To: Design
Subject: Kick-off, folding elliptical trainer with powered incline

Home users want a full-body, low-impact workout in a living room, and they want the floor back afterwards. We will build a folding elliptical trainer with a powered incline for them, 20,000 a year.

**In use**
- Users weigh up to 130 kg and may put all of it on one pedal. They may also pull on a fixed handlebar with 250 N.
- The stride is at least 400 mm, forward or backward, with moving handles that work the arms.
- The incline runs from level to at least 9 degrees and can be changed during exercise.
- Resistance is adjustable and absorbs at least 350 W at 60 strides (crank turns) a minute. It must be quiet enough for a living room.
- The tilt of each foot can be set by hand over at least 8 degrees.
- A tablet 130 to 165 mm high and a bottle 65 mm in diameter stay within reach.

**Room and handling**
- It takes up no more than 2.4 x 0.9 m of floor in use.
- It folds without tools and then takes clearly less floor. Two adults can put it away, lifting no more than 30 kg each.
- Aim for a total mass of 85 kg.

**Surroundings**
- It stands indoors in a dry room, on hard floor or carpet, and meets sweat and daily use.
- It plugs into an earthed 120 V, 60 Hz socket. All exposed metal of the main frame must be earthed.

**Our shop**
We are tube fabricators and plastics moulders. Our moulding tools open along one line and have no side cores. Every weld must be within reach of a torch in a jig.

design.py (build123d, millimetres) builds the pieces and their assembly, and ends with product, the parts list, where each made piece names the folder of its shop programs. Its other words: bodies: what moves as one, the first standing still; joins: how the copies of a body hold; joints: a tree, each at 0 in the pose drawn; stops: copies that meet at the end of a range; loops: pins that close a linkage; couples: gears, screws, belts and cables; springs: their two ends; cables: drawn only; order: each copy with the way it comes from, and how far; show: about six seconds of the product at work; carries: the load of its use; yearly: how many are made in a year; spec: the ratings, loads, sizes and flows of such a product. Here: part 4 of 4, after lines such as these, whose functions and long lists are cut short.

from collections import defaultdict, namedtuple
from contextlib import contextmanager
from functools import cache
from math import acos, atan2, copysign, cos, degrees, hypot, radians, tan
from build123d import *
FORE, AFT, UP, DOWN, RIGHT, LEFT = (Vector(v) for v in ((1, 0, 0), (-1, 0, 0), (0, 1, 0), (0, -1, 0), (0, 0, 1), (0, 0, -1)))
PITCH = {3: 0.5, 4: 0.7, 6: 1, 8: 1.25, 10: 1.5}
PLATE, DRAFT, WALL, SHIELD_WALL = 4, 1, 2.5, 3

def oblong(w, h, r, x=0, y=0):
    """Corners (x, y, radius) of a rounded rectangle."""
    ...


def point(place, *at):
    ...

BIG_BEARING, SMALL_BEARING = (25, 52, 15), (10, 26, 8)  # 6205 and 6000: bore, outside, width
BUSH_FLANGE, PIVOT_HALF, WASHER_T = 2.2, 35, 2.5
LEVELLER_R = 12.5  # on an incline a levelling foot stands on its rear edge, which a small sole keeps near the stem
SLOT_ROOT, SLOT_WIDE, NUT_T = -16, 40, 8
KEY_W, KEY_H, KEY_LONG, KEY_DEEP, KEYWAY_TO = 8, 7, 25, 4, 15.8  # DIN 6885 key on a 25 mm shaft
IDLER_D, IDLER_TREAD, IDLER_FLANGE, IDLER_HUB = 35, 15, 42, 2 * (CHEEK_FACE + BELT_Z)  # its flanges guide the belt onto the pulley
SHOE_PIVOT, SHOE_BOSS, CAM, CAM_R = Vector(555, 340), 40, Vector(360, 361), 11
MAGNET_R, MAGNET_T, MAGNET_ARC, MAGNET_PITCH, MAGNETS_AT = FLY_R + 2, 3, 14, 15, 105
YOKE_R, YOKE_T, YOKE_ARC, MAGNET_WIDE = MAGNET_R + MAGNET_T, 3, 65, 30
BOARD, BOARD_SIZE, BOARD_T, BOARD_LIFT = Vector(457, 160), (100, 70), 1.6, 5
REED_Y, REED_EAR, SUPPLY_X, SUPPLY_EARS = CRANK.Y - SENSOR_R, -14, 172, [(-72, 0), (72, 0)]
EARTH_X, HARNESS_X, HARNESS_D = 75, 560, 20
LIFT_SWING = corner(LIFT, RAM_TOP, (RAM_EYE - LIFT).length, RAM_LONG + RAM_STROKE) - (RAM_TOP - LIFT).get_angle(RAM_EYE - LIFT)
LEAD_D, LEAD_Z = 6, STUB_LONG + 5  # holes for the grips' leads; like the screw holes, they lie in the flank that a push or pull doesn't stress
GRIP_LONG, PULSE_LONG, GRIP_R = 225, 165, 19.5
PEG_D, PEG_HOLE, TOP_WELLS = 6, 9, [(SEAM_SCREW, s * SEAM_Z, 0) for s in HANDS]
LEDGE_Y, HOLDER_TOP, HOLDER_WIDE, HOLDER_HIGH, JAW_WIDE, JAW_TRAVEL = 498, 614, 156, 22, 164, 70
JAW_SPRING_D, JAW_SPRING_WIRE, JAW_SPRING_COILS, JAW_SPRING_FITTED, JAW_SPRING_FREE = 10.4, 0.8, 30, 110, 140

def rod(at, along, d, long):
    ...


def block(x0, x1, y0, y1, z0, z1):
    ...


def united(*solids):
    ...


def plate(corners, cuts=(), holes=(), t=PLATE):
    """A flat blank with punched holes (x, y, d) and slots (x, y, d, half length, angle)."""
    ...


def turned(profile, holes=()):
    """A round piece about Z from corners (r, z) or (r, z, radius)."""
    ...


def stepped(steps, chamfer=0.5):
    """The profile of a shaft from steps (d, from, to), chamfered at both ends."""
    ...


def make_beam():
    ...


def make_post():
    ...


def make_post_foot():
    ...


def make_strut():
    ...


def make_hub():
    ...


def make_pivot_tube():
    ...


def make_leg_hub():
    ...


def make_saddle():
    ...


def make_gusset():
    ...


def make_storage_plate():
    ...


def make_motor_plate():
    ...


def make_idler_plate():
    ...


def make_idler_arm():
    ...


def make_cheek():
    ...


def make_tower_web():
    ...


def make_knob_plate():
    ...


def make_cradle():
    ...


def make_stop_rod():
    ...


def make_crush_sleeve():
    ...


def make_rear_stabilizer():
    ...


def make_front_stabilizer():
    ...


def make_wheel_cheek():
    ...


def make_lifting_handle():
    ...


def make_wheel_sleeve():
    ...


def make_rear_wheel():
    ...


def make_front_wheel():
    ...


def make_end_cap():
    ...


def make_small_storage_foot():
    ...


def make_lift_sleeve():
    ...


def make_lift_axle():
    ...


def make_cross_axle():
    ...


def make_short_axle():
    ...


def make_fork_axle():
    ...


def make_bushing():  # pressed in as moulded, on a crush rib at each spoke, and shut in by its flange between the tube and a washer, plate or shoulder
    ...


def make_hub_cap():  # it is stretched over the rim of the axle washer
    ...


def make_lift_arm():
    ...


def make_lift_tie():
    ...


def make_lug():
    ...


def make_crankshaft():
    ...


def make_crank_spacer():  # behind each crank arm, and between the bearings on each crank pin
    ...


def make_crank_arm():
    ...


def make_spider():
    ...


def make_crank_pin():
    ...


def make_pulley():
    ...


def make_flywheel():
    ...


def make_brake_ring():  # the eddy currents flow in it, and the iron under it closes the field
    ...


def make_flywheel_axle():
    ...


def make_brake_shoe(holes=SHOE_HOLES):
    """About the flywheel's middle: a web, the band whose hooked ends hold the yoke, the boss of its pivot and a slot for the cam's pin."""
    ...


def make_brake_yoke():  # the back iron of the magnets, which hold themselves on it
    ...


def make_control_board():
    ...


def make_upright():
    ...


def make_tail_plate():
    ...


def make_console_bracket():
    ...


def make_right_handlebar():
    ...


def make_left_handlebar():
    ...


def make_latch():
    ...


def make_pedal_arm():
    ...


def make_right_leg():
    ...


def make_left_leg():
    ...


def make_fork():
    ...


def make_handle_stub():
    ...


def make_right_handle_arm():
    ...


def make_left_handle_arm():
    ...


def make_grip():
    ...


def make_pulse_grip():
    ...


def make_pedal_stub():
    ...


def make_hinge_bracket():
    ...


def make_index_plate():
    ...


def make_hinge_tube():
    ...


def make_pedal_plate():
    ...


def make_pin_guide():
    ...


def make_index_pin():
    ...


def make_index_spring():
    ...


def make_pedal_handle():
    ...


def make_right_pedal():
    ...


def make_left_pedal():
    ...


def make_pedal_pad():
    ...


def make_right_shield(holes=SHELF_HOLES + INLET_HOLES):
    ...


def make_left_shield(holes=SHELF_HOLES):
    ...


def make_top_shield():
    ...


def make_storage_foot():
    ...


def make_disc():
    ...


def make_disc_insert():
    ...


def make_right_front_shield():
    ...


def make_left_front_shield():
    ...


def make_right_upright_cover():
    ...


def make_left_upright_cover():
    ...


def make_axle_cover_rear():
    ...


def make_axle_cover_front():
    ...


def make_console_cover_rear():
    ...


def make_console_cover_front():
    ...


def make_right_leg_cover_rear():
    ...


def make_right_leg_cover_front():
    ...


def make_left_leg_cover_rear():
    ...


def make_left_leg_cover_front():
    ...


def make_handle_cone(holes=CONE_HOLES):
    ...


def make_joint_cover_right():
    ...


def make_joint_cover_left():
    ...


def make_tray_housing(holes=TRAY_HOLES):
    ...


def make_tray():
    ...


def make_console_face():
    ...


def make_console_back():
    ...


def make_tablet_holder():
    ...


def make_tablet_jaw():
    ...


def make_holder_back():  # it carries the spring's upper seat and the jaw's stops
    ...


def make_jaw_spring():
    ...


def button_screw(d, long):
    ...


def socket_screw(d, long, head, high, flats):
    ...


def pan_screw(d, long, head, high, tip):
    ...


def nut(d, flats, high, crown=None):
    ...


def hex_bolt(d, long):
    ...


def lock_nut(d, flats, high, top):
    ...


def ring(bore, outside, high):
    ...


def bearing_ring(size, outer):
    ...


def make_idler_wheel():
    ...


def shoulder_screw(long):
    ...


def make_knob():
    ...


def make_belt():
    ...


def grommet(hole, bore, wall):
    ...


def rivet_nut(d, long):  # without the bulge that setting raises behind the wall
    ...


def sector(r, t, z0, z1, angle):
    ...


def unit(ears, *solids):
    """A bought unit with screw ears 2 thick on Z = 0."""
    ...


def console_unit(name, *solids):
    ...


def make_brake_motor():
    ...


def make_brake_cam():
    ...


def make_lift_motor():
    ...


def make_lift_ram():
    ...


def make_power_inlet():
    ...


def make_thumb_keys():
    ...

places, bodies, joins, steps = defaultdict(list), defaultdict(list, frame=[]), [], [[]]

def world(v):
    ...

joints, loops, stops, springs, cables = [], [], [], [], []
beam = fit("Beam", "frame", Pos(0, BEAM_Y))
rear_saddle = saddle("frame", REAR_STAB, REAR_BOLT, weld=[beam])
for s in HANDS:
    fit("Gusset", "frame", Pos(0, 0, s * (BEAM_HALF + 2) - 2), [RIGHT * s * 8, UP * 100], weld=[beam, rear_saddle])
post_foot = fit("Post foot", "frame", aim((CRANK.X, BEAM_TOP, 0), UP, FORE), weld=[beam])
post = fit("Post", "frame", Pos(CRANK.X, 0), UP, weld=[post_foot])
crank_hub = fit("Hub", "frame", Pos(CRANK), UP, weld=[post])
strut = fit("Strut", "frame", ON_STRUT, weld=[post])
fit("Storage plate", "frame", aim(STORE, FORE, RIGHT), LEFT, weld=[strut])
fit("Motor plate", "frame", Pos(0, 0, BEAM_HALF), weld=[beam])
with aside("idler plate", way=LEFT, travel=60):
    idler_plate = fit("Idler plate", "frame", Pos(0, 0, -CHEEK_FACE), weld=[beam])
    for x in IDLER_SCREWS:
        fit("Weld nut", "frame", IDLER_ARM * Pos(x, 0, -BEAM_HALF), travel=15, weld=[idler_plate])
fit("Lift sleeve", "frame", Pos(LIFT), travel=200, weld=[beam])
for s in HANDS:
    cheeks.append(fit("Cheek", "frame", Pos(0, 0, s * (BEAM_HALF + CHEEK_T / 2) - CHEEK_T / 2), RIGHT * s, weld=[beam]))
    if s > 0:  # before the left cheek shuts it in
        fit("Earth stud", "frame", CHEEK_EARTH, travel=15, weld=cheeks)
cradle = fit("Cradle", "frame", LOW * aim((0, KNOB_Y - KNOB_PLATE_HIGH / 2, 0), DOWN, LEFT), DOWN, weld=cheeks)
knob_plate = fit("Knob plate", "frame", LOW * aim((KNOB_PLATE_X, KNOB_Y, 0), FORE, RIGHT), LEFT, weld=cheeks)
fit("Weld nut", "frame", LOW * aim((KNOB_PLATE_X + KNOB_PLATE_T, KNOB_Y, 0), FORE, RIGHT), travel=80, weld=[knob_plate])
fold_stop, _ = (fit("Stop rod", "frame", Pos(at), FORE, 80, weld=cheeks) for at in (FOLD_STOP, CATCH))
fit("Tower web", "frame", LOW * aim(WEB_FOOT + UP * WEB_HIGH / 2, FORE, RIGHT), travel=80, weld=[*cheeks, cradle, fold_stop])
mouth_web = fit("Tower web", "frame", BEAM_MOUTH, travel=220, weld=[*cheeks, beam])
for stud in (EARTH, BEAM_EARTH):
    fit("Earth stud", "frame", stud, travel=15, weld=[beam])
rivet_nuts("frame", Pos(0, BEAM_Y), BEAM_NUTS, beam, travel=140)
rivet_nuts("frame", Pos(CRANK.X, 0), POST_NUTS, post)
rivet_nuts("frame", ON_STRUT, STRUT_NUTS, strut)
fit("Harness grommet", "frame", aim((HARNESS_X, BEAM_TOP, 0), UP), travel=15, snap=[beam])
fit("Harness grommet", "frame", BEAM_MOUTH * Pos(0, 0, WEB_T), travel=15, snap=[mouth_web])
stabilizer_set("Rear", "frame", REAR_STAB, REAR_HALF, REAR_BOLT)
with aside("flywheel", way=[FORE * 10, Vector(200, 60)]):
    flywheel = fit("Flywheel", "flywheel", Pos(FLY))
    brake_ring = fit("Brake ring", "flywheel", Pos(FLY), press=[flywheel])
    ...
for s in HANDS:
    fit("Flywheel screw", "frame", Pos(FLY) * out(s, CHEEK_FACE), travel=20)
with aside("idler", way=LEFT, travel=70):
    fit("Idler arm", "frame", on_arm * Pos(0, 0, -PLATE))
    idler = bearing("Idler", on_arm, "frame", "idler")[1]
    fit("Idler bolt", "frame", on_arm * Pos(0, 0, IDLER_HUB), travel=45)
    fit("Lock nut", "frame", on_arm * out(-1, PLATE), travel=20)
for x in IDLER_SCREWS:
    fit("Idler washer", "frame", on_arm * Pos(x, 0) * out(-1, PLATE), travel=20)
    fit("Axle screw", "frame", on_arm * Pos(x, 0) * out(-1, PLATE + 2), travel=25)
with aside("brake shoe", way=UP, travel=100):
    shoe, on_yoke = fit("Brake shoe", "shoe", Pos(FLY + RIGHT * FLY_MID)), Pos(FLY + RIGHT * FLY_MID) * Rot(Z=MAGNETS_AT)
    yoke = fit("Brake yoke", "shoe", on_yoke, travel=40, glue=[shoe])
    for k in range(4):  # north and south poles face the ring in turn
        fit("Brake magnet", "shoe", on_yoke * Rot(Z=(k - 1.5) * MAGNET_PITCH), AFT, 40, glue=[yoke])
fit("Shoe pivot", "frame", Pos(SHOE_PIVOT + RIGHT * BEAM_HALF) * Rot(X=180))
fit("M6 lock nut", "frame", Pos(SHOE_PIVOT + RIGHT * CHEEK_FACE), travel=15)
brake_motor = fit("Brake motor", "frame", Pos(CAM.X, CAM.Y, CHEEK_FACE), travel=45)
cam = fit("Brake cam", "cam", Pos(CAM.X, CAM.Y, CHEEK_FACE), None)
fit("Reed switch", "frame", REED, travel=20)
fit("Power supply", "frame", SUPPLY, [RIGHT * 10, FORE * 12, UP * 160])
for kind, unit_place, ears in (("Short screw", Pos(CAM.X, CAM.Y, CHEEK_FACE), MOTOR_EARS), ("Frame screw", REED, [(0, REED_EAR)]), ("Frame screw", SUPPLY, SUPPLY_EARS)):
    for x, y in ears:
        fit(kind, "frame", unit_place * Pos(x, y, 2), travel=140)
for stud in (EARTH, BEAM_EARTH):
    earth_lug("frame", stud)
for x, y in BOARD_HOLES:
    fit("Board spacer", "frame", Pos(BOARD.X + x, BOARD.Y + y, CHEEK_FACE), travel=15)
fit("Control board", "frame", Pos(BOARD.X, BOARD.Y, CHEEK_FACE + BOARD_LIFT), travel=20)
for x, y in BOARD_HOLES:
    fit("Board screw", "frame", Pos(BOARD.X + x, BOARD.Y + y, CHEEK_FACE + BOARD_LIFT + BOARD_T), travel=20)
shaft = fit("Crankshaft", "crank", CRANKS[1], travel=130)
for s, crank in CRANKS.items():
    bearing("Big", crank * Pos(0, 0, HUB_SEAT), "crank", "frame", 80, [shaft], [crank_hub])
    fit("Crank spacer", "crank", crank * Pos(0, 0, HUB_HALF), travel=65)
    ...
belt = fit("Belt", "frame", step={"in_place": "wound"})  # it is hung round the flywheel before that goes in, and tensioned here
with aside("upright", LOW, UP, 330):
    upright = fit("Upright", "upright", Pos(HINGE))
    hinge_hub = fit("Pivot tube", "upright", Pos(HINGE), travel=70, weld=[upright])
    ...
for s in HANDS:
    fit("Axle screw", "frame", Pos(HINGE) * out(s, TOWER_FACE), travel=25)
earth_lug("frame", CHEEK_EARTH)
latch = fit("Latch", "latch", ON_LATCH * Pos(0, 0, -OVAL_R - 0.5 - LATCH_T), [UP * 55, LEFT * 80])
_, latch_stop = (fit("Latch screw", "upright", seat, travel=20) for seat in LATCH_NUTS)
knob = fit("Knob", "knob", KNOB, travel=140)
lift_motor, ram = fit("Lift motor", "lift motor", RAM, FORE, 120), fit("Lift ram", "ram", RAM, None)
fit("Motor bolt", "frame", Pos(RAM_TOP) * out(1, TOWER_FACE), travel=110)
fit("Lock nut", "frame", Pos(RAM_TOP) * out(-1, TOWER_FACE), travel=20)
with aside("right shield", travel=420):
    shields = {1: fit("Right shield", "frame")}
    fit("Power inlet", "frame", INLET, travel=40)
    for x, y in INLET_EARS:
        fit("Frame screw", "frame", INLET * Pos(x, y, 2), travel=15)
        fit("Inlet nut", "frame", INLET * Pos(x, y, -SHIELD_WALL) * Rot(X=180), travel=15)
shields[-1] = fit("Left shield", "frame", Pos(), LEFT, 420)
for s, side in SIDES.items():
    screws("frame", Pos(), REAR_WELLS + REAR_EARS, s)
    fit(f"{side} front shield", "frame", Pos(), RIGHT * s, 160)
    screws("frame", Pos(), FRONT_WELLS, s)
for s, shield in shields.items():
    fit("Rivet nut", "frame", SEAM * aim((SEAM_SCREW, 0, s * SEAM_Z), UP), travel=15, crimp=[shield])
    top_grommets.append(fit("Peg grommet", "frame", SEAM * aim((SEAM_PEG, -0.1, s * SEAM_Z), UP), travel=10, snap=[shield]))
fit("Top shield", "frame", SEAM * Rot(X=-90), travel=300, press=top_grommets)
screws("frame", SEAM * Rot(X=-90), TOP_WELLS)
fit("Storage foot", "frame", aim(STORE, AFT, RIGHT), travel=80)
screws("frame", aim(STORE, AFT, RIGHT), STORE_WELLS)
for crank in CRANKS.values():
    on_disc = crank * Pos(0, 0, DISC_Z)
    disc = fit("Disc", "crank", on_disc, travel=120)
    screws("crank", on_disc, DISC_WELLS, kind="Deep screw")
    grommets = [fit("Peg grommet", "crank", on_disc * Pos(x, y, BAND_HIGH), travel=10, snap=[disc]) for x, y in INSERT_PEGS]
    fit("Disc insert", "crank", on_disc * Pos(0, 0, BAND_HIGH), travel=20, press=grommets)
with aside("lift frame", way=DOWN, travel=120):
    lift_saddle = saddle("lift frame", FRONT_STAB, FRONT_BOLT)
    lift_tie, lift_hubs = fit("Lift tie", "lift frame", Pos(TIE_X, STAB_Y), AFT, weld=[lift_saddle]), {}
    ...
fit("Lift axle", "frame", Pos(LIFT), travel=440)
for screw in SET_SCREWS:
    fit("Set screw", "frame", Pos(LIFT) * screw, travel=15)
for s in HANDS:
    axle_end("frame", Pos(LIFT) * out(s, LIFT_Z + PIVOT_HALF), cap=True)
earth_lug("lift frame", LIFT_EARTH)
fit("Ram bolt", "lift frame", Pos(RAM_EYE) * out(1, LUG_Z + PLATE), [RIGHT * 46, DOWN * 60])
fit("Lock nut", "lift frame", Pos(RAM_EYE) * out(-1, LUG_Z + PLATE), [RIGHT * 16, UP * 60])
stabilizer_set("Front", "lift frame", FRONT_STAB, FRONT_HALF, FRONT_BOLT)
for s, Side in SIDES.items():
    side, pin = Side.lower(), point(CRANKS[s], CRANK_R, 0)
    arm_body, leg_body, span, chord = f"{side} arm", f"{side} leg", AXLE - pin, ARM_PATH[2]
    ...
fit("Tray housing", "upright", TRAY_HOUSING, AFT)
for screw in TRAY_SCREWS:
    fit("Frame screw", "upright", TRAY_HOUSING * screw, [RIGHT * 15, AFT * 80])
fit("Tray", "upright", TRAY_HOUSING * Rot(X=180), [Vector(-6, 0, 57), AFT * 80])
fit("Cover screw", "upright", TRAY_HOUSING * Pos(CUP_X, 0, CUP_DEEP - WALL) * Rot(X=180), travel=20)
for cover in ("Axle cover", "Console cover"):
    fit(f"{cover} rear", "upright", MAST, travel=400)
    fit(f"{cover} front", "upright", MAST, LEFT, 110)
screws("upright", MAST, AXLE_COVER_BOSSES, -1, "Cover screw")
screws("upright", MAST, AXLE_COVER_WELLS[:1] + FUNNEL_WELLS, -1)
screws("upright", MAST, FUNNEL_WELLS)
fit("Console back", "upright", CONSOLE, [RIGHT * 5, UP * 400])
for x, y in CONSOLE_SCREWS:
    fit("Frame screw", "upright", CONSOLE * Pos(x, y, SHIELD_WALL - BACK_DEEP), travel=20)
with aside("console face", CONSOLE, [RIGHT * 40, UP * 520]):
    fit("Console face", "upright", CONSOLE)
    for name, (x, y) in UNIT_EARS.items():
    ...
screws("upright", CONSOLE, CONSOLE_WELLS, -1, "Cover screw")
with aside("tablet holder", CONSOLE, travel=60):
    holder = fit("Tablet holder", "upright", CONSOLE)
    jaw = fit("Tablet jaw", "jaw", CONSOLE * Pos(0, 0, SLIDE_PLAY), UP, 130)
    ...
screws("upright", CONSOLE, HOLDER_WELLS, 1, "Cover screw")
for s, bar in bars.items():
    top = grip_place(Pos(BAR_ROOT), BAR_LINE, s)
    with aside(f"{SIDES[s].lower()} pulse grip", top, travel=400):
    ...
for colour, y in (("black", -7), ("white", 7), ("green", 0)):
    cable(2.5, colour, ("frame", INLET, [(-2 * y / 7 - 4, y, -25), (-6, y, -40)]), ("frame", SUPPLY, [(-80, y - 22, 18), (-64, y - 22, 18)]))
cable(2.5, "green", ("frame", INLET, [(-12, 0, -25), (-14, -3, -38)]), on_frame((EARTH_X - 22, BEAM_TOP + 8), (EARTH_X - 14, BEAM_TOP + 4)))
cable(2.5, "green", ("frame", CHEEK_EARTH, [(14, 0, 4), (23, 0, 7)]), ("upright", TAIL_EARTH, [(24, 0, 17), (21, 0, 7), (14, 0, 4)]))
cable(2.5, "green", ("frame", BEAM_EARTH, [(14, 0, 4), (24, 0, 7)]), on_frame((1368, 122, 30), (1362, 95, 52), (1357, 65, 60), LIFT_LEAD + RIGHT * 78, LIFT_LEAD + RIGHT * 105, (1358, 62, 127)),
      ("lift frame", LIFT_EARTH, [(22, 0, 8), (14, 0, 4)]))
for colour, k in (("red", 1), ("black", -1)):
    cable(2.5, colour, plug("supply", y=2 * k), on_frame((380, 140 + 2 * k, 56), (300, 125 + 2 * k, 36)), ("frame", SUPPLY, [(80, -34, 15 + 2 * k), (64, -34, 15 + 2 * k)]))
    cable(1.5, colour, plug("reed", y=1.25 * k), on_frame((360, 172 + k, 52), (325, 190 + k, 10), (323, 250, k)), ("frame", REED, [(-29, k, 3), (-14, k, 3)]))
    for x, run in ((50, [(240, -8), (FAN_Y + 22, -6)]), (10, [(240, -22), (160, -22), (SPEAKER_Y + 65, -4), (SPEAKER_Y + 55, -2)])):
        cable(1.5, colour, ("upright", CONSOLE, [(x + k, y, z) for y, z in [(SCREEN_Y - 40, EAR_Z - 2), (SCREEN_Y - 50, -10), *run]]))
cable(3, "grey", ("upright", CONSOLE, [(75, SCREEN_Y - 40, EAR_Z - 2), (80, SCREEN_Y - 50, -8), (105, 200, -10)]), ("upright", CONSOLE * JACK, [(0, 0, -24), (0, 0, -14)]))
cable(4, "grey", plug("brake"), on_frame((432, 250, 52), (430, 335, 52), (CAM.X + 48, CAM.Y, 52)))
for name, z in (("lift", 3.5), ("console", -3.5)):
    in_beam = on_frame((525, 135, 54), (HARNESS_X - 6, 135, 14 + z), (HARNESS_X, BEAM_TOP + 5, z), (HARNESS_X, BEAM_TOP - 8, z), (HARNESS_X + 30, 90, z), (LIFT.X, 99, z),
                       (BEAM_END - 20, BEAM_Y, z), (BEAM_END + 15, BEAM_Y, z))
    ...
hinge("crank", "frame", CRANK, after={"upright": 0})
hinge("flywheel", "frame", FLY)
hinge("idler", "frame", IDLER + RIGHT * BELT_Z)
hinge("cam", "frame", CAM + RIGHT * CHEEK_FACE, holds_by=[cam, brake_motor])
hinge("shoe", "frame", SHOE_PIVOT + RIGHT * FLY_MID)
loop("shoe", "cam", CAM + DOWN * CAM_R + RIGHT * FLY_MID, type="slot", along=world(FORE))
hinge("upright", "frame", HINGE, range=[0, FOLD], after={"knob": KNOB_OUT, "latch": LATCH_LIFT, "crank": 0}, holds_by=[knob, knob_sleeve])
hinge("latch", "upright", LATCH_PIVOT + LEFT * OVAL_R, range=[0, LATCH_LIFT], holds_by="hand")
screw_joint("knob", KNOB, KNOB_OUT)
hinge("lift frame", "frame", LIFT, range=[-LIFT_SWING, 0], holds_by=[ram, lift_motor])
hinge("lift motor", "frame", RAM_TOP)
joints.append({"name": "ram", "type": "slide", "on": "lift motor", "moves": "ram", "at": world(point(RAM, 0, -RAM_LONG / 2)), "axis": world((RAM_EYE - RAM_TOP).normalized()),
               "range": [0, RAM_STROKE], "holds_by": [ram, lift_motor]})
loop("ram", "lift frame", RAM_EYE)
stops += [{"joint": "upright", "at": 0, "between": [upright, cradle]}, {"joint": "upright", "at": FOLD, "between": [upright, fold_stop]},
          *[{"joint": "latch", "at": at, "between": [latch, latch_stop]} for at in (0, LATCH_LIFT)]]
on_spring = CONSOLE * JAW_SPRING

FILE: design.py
joints.append({"name": "jaw", "type": "slide", "on": "upright", "moves": "jaw", "at": world(on_spring.position),
               "axis": world(point(on_spring, 0, 0, 1) - on_spring.position), "range": [0, JAW_TRAVEL]})
stops += [{"joint": "jaw", "at": 0, "between": [jaw, holder]}, {"joint": "jaw", "at": JAW_TRAVEL, "between": [jaw, holder_back]}]
springs.append({"copy": jaw_spring, "from": ["jaw", world(on_spring.position)], "to": ["upright", world(point(on_spring, 0, 0, JAW_SPRING_FITTED))]})


def copies(piece, shape):
    return [place * shape for place in places[piece]]


if __name__ == "__main__":
    assembly = Compound(children=[
        *copies("Beam", make_beam()),  # Beam
        *copies("Post", make_post()),  # Post
        *copies("Post foot", make_post_foot()),  # Post foot
        *copies("Hub", make_hub()),  # Hub
        *copies("Pivot tube", make_pivot_tube()),  # Pivot tube
        *copies("Leg hub", make_leg_hub()),  # Leg hub
        *copies("Saddle", make_saddle()),  # Saddle
        *copies("Gusset", make_gusset()),  # Gusset
        *copies("Storage plate", make_storage_plate()),  # Storage plate
        *copies("Motor plate", make_motor_plate()),  # Motor plate
        *copies("Idler plate", make_idler_plate()),  # Idler plate
        *copies("Idler arm", make_idler_arm()),  # Idler arm
        *copies("Cheek", make_cheek()),  # Cheek
        *copies("Tower web", make_tower_web()),  # Tower web
        *copies("Rear stabilizer", make_rear_stabilizer()),  # Rear stabilizer
        *copies("Front stabilizer", make_front_stabilizer()),  # Front stabilizer

        *copies("Wheel cheek", make_wheel_cheek()),  # Wheel cheek
        *copies("Lifting handle", make_lifting_handle()),  # Lifting handle
        *copies("Lift sleeve", make_lift_sleeve()),  # Lift sleeve
        *copies("Lift tie", make_lift_tie()),  # Lift tie
        *copies("Lug", make_lug()),  # Lug
        *copies("Console bracket", make_console_bracket()),  # Console bracket
        *copies("Fork", make_fork()),  # Fork
        *copies("Hinge tube", make_hinge_tube()),  # Hinge tube
        *copies("Pin guide", make_pin_guide()),  # Pin guide
        *copies("Pedal plate", make_pedal_plate()),  # Pedal plate
        *copies("Strut", make_strut()),  # Strut
        *copies("Knob plate", make_knob_plate()),  # Knob plate
        *copies("Cradle", make_cradle()),  # Cradle
        *copies("Stop rod", make_stop_rod()),  # Stop rod
        *copies("Crush sleeve", make_crush_sleeve()),  # Crush sleeve
        *copies("Upright", make_upright()),  # Upright
        *copies("Tail plate", make_tail_plate()),  # Tail plate
        *copies("Lift arm", make_lift_arm()),  # Lift arm
        *copies("Pedal arm", make_pedal_arm()),  # Pedal arm
        *copies("Pedal stub", make_pedal_stub()),  # Pedal stub
        *copies("Hinge bracket", make_hinge_bracket()),  # Hinge bracket
        *copies("Index plate", make_index_plate()),  # Index plate
        *copies("Right leg", make_right_leg()),  # Right leg
        *copies("Left leg", make_left_leg()),  # Left leg
        *copies("Handle stub", make_handle_stub()),  # Handle stub
        *copies("Right handle arm", make_right_handle_arm()),  # Right handle arm
        *copies("Left handle arm", make_left_handle_arm()),  # Left handle arm
        *copies("Right handlebar", make_right_handlebar()),  # Right handlebar
        *copies("Left handlebar", make_left_handlebar()),  # Left handlebar
        *copies("Crank arm", make_crank_arm()),  # Crank arm
        *copies("Spider", make_spider()),  # Spider
        *copies("Crank pin", make_crank_pin()),  # Crank pin
        *copies("Latch", make_latch()),  # Latch
        *copies("Crank spacer", make_crank_spacer()),  # Crank spacer
        *copies("Wheel sleeve", make_wheel_sleeve()),  # Wheel sleeve
        *copies("Index pin", make_index_pin()),  # Index pin
        *copies("Lift axle", make_lift_axle()),  # Lift axle
        *copies("Cross axle", make_cross_axle()),  # Cross axle
        *copies("Short axle", make_short_axle()),  # Short axle
        *copies("Fork axle", make_fork_axle()),  # Fork axle
        *copies("Flywheel axle", make_flywheel_axle()),  # Flywheel axle
        *copies("Crankshaft", make_crankshaft()),  # Crankshaft
        *copies("Flywheel", make_flywheel()),  # Flywheel
        *copies("Brake ring", make_brake_ring()),  # Brake ring
        *copies("Index spring", make_index_spring()),  # Index spring
        *copies("Control board", make_control_board()),  # Control board
        *copies("Pulley", make_pulley()),  # Pulley
        *copies("Brake shoe", make_brake_shoe()),  # Brake shoe
        *copies("Brake yoke", make_brake_yoke()),  # Brake yoke
        *copies("Pedal handle", make_pedal_handle()),  # Pedal handle
        *copies("Bushing", make_bushing()),  # Bushing
        *copies("Rear wheel", make_rear_wheel()),  # Rear wheel
        *copies("Front wheel", make_front_wheel()),  # Front wheel
        *copies("Storage foot", make_storage_foot()),  # Storage foot
        *copies("Right pedal", make_right_pedal()),  # Right pedal
        *copies("Left pedal", make_left_pedal()),  # Left pedal
        *copies("End cap", make_end_cap()),  # End cap
        *copies("Hub cap", make_hub_cap()),  # Hub cap
        *copies("Small storage foot", make_small_storage_foot()),  # Small storage foot
        *copies("Pedal pad", make_pedal_pad()),  # Pedal pad
        *copies("Grip", make_grip()),  # Grip
        *copies("Pulse grip", make_pulse_grip()),  # Pulse grip
        *copies("Right shield", make_right_shield()),  # Right shield
        *copies("Left shield", make_left_shield()),  # Left shield
        *copies("Top shield", make_top_shield()),  # Top shield
        *copies("Disc", make_disc()),  # Disc
        *copies("Disc insert", make_disc_insert()),  # Disc insert

        *copies("Right front shield", make_right_front_shield()),  # Right front shield
        *copies("Left front shield", make_left_front_shield()),  # Left front shield
        *copies("Right upright cover", make_right_upright_cover()),  # Right upright cover
        *copies("Left upright cover", make_left_upright_cover()),  # Left upright cover
        *copies("Axle cover rear", make_axle_cover_rear()),  # Axle cover rear
        *copies("Axle cover front", make_axle_cover_front()),  # Axle cover front
        *copies("Console cover rear", make_console_cover_rear()),  # Console cover rear
        *copies("Console cover front", make_console_cover_front()),  # Console cover front
        *copies("Right leg cover rear", make_right_leg_cover_rear()),  # Right leg cover rear
        *copies("Right leg cover front", make_right_leg_cover_front()),  # Right leg cover front
        *copies("Left leg cover rear", make_left_leg_cover_rear()),  # Left leg cover rear
        *copies("Left leg cover front", make_left_leg_cover_front()),  # Left leg cover front
        *copies("Handle cone", make_handle_cone()),  # Handle cone
        *copies("Joint cover right", make_joint_cover_right()),  # Joint cover right
        *copies("Joint cover left", make_joint_cover_left()),  # Joint cover left
        *copies("Tray housing", make_tray_housing()),  # Tray housing
        *copies("Tray", make_tray()),  # Tray
        *copies("Console face", make_console_face()),  # Console face
        *copies("Console back", make_console_back()),  # Console back
        *copies("Tablet holder", make_tablet_holder()),  # Tablet holder
        *copies("Tablet jaw", make_tablet_jaw()),  # Tablet jaw

        *copies("Holder back", make_holder_back()),  # Holder back
        *copies("Jaw spring", make_jaw_spring()),  # Jaw spring
        *copies("Cover screw", pan_screw(4.2, 13, 8, 3.5, 3.4)),  # Cover screw
        *copies("Short screw", pan_screw(4, 8, 8, 3.1, 0.5)),  # Short screw
        *copies("Earth stud", turned(stepped([(5.5, 0, 0.8), (4, 0.8, 10)], 0.1))),  # Earth stud
        *copies("Earth nut", lock_nut(4, 7, 3.2, 5)),  # Earth nut
        *copies("Rivet nut", rivet_nut(4, 9)),  # Rivet nut
        *copies("Latch nut", rivet_nut(6, 11)),  # Latch nut
        *copies("Harness grommet", grommet(HARNESS_D, 16, 3)),  # Harness grommet
        *copies("Lead grommet", grommet(LEAD_D, 3.5, 1.8)),  # Lead grommet
        *copies("Peg grommet", grommet(PEG_HOLE, 5.5, SHIELD_WALL)),  # Peg grommet
        *copies("Ring pin", ring(2.4, 4, -12)),  # Ring pin
        *copies("Set screw", socket_screw(8, 8, 8, 0, 4)),  # Set screw
        *copies("Earth washer", ring(4.3, 8, 0.8)),  # Earth washer
        *copies("Earth lug", united(plate(oblong(20, 8, 3.5, 6), [(0, 0, 4.3)], t=0.8), rod((8, 0, 2.2), FORE, 4, 8))),  # Earth lug
        *copies("Inlet nut", lock_nut(4, 7, 3.2, 5)),  # Inlet nut
        *copies("Idler washer", ring(10.5, 20, 2)),  # Idler washer
        *copies("Idler bolt", button_screw(10, 40)),  # Idler bolt
        *copies("Handle washer", ring(6.4, 12, 1.6)),  # Handle washer
        *copies("Frame screw", pan_screw(4, 12, 8, 3.1, 0.5)),  # Frame screw
        *copies("Long screw", pan_screw(4.2, 50, 8, 3.5, 3.4)),  # Long screw
        *copies("Deep screw", pan_screw(4, 16, 8, 3.1, 0.5)),  # Deep screw
        *copies("Board screw", pan_screw(3, 12, 5.6, 2.4, 0.4)),  # Board screw
        *copies("Flywheel screw", button_screw(6, 12)),  # Flywheel screw
        *copies("Button screw", button_screw(8, 20)),  # Button screw
        *copies("Pulley screw", button_screw(6, 12)),  # Pulley screw
        *copies("Pulley washer", ring(6.4, 12, 1.6)),  # Pulley washer
        *copies("Pinch bolt", socket_screw(10, 65, 16, 10, 8)),  # Pinch bolt
        *copies("Axle screw", button_screw(10, 20)),  # Axle screw
        *copies("Wheel bolt", button_screw(10, 50)),  # Wheel bolt
        *copies("Ram bolt", button_screw(10, 45)),  # Ram bolt
        *copies("Motor bolt", button_screw(10, 100)),  # Motor bolt
        *copies("Stabilizer screw", button_screw(10, 120)),  # Stabilizer screw
        *copies("Pedal bolt", hex_bolt(10, 140)),  # Pedal bolt
        *copies("Lock nut", lock_nut(10, 16, 8.4, 11.4)),  # Lock nut
        *copies("M6 lock nut", lock_nut(6, 10, 5.2, 7)),  # M6 lock nut
        *copies("Big inner ring", bearing_ring(BIG_BEARING, False)),  # Big inner ring
        *copies("Big outer ring", bearing_ring(BIG_BEARING, True)),  # Big outer ring
        *copies("Small inner ring", bearing_ring(SMALL_BEARING, False)),  # Small inner ring
        *copies("Small outer ring", bearing_ring(SMALL_BEARING, True)),  # Small outer ring
        *copies("Idler inner ring", ring(10, 18, IDLER_HUB)),  # Idler inner ring
        *copies("Idler outer ring", make_idler_wheel()),  # Idler outer ring
        *copies("Sensor magnet", rod((0, 0, 0), RIGHT, 10, 5)),  # Sensor magnet
        *copies("Weld nut", nut(10, 17, NUT_T)),  # Weld nut
        *copies("Axle washer", ring(10.5, 30, WASHER_T)),  # Axle washer
        *copies("Key", block(-KEY_W / 2, KEY_W / 2, 0, KEY_H, 0, KEY_LONG)),  # Key
        *copies("Shoe pivot", shoulder_screw(SHOE_BOSS)),  # Shoe pivot
        *copies("Latch screw", shoulder_screw(4)),  # Latch screw
        *copies("Board spacer", ring(3.2, 6, BOARD_LIFT)),  # Board spacer
        *copies("Levelling foot", turned([(0, -34), (5, -34), (5, -5), (LEVELLER_R, -5, 2), (LEVELLER_R, 0), (0, 0)])),  # Levelling foot
        *copies("Knob", make_knob()),  # Knob
        *copies("Belt", make_belt()),  # Belt
        *copies("Brake magnet", sector(MAGNET_R, MAGNET_T, -MAGNET_WIDE / 2, MAGNET_WIDE / 2, MAGNET_ARC)),  # Brake magnet
        *copies("Brake motor", make_brake_motor()),  # Brake motor
        *copies("Brake cam", make_brake_cam()),  # Brake cam
        *copies("Lift motor", make_lift_motor()),  # Lift motor
        *copies("Lift ram", make_lift_ram()),  # Lift ram
        *copies("Reed switch", unit([(0, REED_EAR)], block(-14, 14, -4, 4, 0, 6))),  # Reed switch
        *copies("Power supply", unit(SUPPLY_EARS, block(-64, 64, -48, 48, 0, 30))),  # Power supply
        *copies("Power inlet", make_power_inlet()),  # Power inlet
        *copies("Screen", console_unit("Screen", block(-86, 86, -52, 52, 0, 14))),  # Screen
        *copies("Fan", console_unit("Fan", block(-80, 80, -22, 22, -22, 14))),  # Fan
        *copies("Speaker", console_unit("Speaker", block(-60, 60, -35, 55, -16, 14))),  # Speaker
        *copies("Audio socket", united(block(-4.5, 4.5, -4.5, 4.5, -14, 0), ring(3.6, 6, 5.5))),  # Audio socket
        *copies("Socket nut", ring(6, 8, 2)),  # Socket nut
        *copies("Thumb keys", make_thumb_keys()),  # Thumb keys
        *copies("Pulse contact", sector(GRIP_R, 0.8, 12 - PULSE_LONG, -18, 64)),  # Pulse contact
    ])


def made(material, finish, names):
    return {name: {"folder": name.lower().replace(" ", "_"), "material": material, "finish": finish} for name in names.split(", ")}


def bought(name, *facts):
    return {"bought": name, **dict(zip(("material", "finish", "grams", "threads"), facts))}


def thread(d, start, end, male=True, pitch=None):
    return [{"male": male, "d": d, "pitch": pitch or PITCH[d], "from": [0, 0, start], "to": [0, 0, end]}]


FRAME_STEEL, STRONG_STEEL, POWDER, COVER, TRIM = "mild steel S235", "structural steel S355", "#b4b8bd paint", "#e2e3e5 plastic", "#74777c plastic"
BRAKE_MOTOR, LIFT_MOTOR = "worm gear motor 24 V 3 W with crank disc and potentiometer", "self-locking linear actuator 24 V 60 W 4000 N, stroke 250, 400 long, with limit switches and pulse sensor"
IDLER_UNIT = "flanged flat-belt idler 35 x 15 on ball bearings, bore 10"
pieces = {
    **made(FRAME_STEEL, POWDER, "Beam, Post, Post foot, Hub, Pivot tube, Saddle, Gusset, Storage plate, Motor plate, Idler plate, Idler arm, Cheek, Tower web, Rear stabilizer, Front stabilizer, "
           "Wheel cheek, Lifting handle, Lift sleeve, Lift tie, Lug, Console bracket, Fork, Hinge tube, Pin guide, Pedal plate"),
    **made(STRONG_STEEL, POWDER, "Strut, Knob plate, Cradle, Stop rod, Crush sleeve, Upright, Cross axle, Tail plate, Lift arm, Pedal arm, Pedal stub, Hinge bracket, Index plate, Right leg, "
           "Left leg, Leg hub, Handle stub, Right handle arm, Left handle arm, Right handlebar, Left handlebar"),
    **made(STRONG_STEEL, "zinc steel", "Crank arm, Crank pin, Latch"),
    **made(FRAME_STEEL, "zinc steel", "Crank spacer, Wheel sleeve, Spider, Brake yoke"),
    **made("bolt steel 23MnB4", "zinc steel", "Index pin"),
    **made("steel C45", "zinc steel", "Lift axle, Short axle, Fork axle, Flywheel axle"),
    **made("alloy steel 42CrMo4", "blackened steel", "Crankshaft"),
    **made("cast iron", "dark grey paint", "Flywheel"),
    **made("aluminium 6061-T6", "aluminium", "Brake ring"),
    **made("spring steel", "steel", "Index spring, Jaw spring"),
    **made("FR4", "green plastic", "Control board"),
    **made("PA6-GF30", "black plastic", "Pulley, Brake shoe"),
    **made("PA6-GF30", TRIM, "Pedal handle"),
    **made("acetal (POM)", "black plastic", "Bushing"),
    **made("PA6", TRIM, "Rear wheel, Front wheel"),
    **made("PP", TRIM, "Storage foot"),
    **made("PP", COVER, "Right pedal, Left pedal"),
    **made("rubber EPDM", "dark grey rubber", "End cap, Hub cap, Small storage foot, Pedal pad"),
    **made("rubber NBR", "dark grey rubber", "Grip, Pulse grip"),
    **made("PP V0", COVER, "Right shield, Left shield"),
    **made("ABS", COVER, "Top shield, Disc, Disc insert, Right front shield, Left front shield, Right upright cover, Left upright cover, Axle cover rear, "
           "Axle cover front, Console cover rear, Console cover front, Right leg cover rear, Right leg cover front, Left leg cover rear, "
           "Left leg cover front, Handle cone, Joint cover right, Joint cover left, Tray housing, Tray, Console face, Console back, "
           "Tablet holder, Tablet jaw, Holder back"),
    "Cover screw": bought("TAPPING 4.2x13"),
    "Short screw": bought("ISO7045 M4x8"),
    "Earth stud": bought("weld stud ISO 13918 M4 x 10", "mild steel S235", "steel", 1, thread(4, 0.8, 10)),
    "Earth nut": bought("ISO10511 M4"),
    "Rivet nut": bought("flush rivet nut M4", "steel", "zinc steel", 1, thread(4, -4, -9, male=False)),
    "Latch nut": bought("flush rivet nut M6", "steel", "zinc steel", 3, thread(6, -4, -11, male=False)),
    "Harness grommet": bought("grommet 16 x 20 x 3", "rubber", "black rubber", 1.5),
    "Lead grommet": bought("grommet 3.5 x 6 x 1.8", "rubber", "black rubber", 0.2),
    "Peg grommet": bought("grommet 5.5 x 9 x 3", "rubber", "black rubber", 0.4),
    "Ring pin": bought("spring pin ISO 8752 4 x 12", "spring steel", "blackened steel", 0.7),
    "Set screw": bought("ISO4026 M8x8"),
    "Earth washer": bought("serrated lock washer DIN 6798 M4", "spring steel", "zinc steel", 0.2),
    "Earth lug": bought("ring terminal M4", "copper", "zinc steel", 1),
    "Inlet nut": bought("ISO10511 M4"),
    "Idler washer": bought("ISO7089 M10"),
    "Idler bolt": bought("ISO7380 M10x40"),
    "Handle washer": bought("ISO7089 M6"),
    "Frame screw": bought("ISO7045 M4x12"),
    "Long screw": bought("TAPPING 4.2x50"),
    "Deep screw": bought("ISO7045 M4x16"),
    "Board screw": bought("ISO7045 M3x12"),
    "Flywheel screw": bought("ISO7380 M6x12"),
    "Button screw": bought("ISO7380 M8x20"),
    "Pulley screw": bought("ISO7380 M6x12"),
    "Pulley washer": bought("ISO7089 M6"),
    "Pinch bolt": bought("ISO4762 M10x65"),
    "Axle screw": bought("ISO7380 M10x20"),
    "Wheel bolt": bought("ISO7380 M10x50"),
    "Ram bolt": bought("ISO7380 M10x45"),
    "Motor bolt": bought("ISO7380 M10x100"),
    "Stabilizer screw": bought("ISO7380 M10x120"),
    "Pedal bolt": bought("hexagon bolt with shank ISO 4014 M10 x 140", "steel", "zinc steel", 96, thread(10, -108, -140)),
    "Lock nut": bought("ISO7040 M10"),
    "M6 lock nut": bought("ISO7040 M6"),
    "Big inner ring": bought("ball bearing 6205-2RS C3", "bearing steel 100Cr6", "steel", 40),
    "Big outer ring": bought("ball bearing 6205-2RS C3", "bearing steel 100Cr6", "steel", 88),
    "Small inner ring": bought("BEARING 6000"),
    "Small outer ring": bought("BEARING 6000"),
    "Idler inner ring": bought(IDLER_UNIT, "steel", "steel", 30),
    "Idler outer ring": bought(IDLER_UNIT, "steel", "zinc steel", 70),
    "Sensor magnet": bought("MAGNET 10x5"),
    "Weld nut": bought("weld nut DIN 929 M10", "mild steel S235", POWDER, 9, thread(10, 0, NUT_T, male=False)),
    "Axle washer": bought("washer DIN 9021 M10", "steel", "zinc steel", 12),
    "Key": bought("parallel key DIN 6885 B 8 x 7", "steel C45", "steel", 11),
    "Shoe pivot": bought("shoulder screw ISO 7379 8 x 40 M6", "steel", "blackened steel", 23, thread(6, 0, -11)),
    "Latch screw": bought("shoulder screw 8 x 4 M6 with locking patch", "steel", "blackened steel", 9, thread(6, 0, -11)),
    "Board spacer": bought("nylon spacer 6 x 3.2 x 5", "PA6", "white plastic", 0.1),
    "Levelling foot": bought("levelling foot 25 with M10 stem", "steel", "black plastic", 25, thread(10, -5, -34)),
    "Knob": bought("fluted grip knob with M10 stud", "steel", TRIM, 140, thread(10, -92, -122)),
    "Belt": bought("ribbed drive belt 5 PJ 1067", "rubber", "black rubber", 55),
    "Brake magnet": bought("neodymium arc magnet N35H 30 x 30 x 3", "NdFeB", "chrome", 20),
    "Brake motor": bought(BRAKE_MOTOR, "ABS", "black plastic", 120),
    "Brake cam": bought(BRAKE_MOTOR, "steel", "zinc steel", 40),
    "Lift motor": bought(LIFT_MOTOR, "steel", "black paint", 1900),
    "Lift ram": bought(LIFT_MOTOR, "steel", "chrome", 600),
    "Reed switch": bought("reed switch with mounting ear", "ABS", "white plastic", 4),
    "Power supply": bought("enclosed power supply 120 V to 24 V 100 W with mounting flanges", "aluminium", "aluminium", 420),
    "Power inlet": bought("power inlet IEC C14 with switch and fuse 120 V 3 A", "PA6 V0", "black plastic", 30),
    "Screen": bought("7 inch touch panel computer 24 V 8 W with audio, key and pulse inputs", "glass", "black plastic", 320),
    "Fan": bought("cross-flow fan 24 V 3 W", "ABS", "black plastic", 150),
    "Speaker": bought("boxed speaker 4 ohm 5 W", "ABS", "black plastic", 160),
    "Audio socket": bought("stereo jack socket 3.5 mm", "ABS", "black plastic", 3, thread(6, 0, 5.5, pitch=0.5)),
    "Socket nut": bought("ring nut M6 x 0.5", "brass", "chrome", 0.3, thread(6, 0, 2, False, 0.5)),
    "Thumb keys": bought("two-key membrane switch", "PC", COVER, 3),
    "Pulse contact": bought("hand pulse electrode", "stainless steel 304", "stainless steel", 18),
}

product = {
    "name": "Folding elliptical trainer with powered incline",
    "yearly": 20000,
    "pieces": pieces,
    "bodies": dict(bodies),
    "joins": joins,
    "joints": joints,
    "loops": loops,
    "stops": stops,
    "springs": springs,
    "cables": cables,
    "couples": [{"follows": "flywheel", "drive": "crank", "between": [flywheel, pulley], "belt": belt},
                {"follows": "idler", "drive": "crank", "between": [idler, pulley], "belt": belt, "crossed": True}],
    "order": steps[0],
    "show": [{"move": {"crank": -720, "upright": 0}, "seconds": 3.5, "steady": True}, {"move": {"crank": -1080, "upright": 0, "cam": 180}, "seconds": 2.5, "steady": True}],
    "carries": [{"on": ["Pedal pad-1", "Pedal pad-2"], "newtons": 1440}],
    "spec": {"size": [2030, 810, 1700], "grams": 85000, "volts": 120, "watts": 100,
             "work": [{"drive": "ram", "by": "motor", "out": "lift frame", "travel": LIFT_SWING, "rated": 4000}],
             "loads": [{"on": "Pedal pad-1", "newtons": 1440, "way": [0, 0, -1]}, {"on": "Pulse grip-1", "newtons": 300, "way": [-1, 0, 0]}]},
}
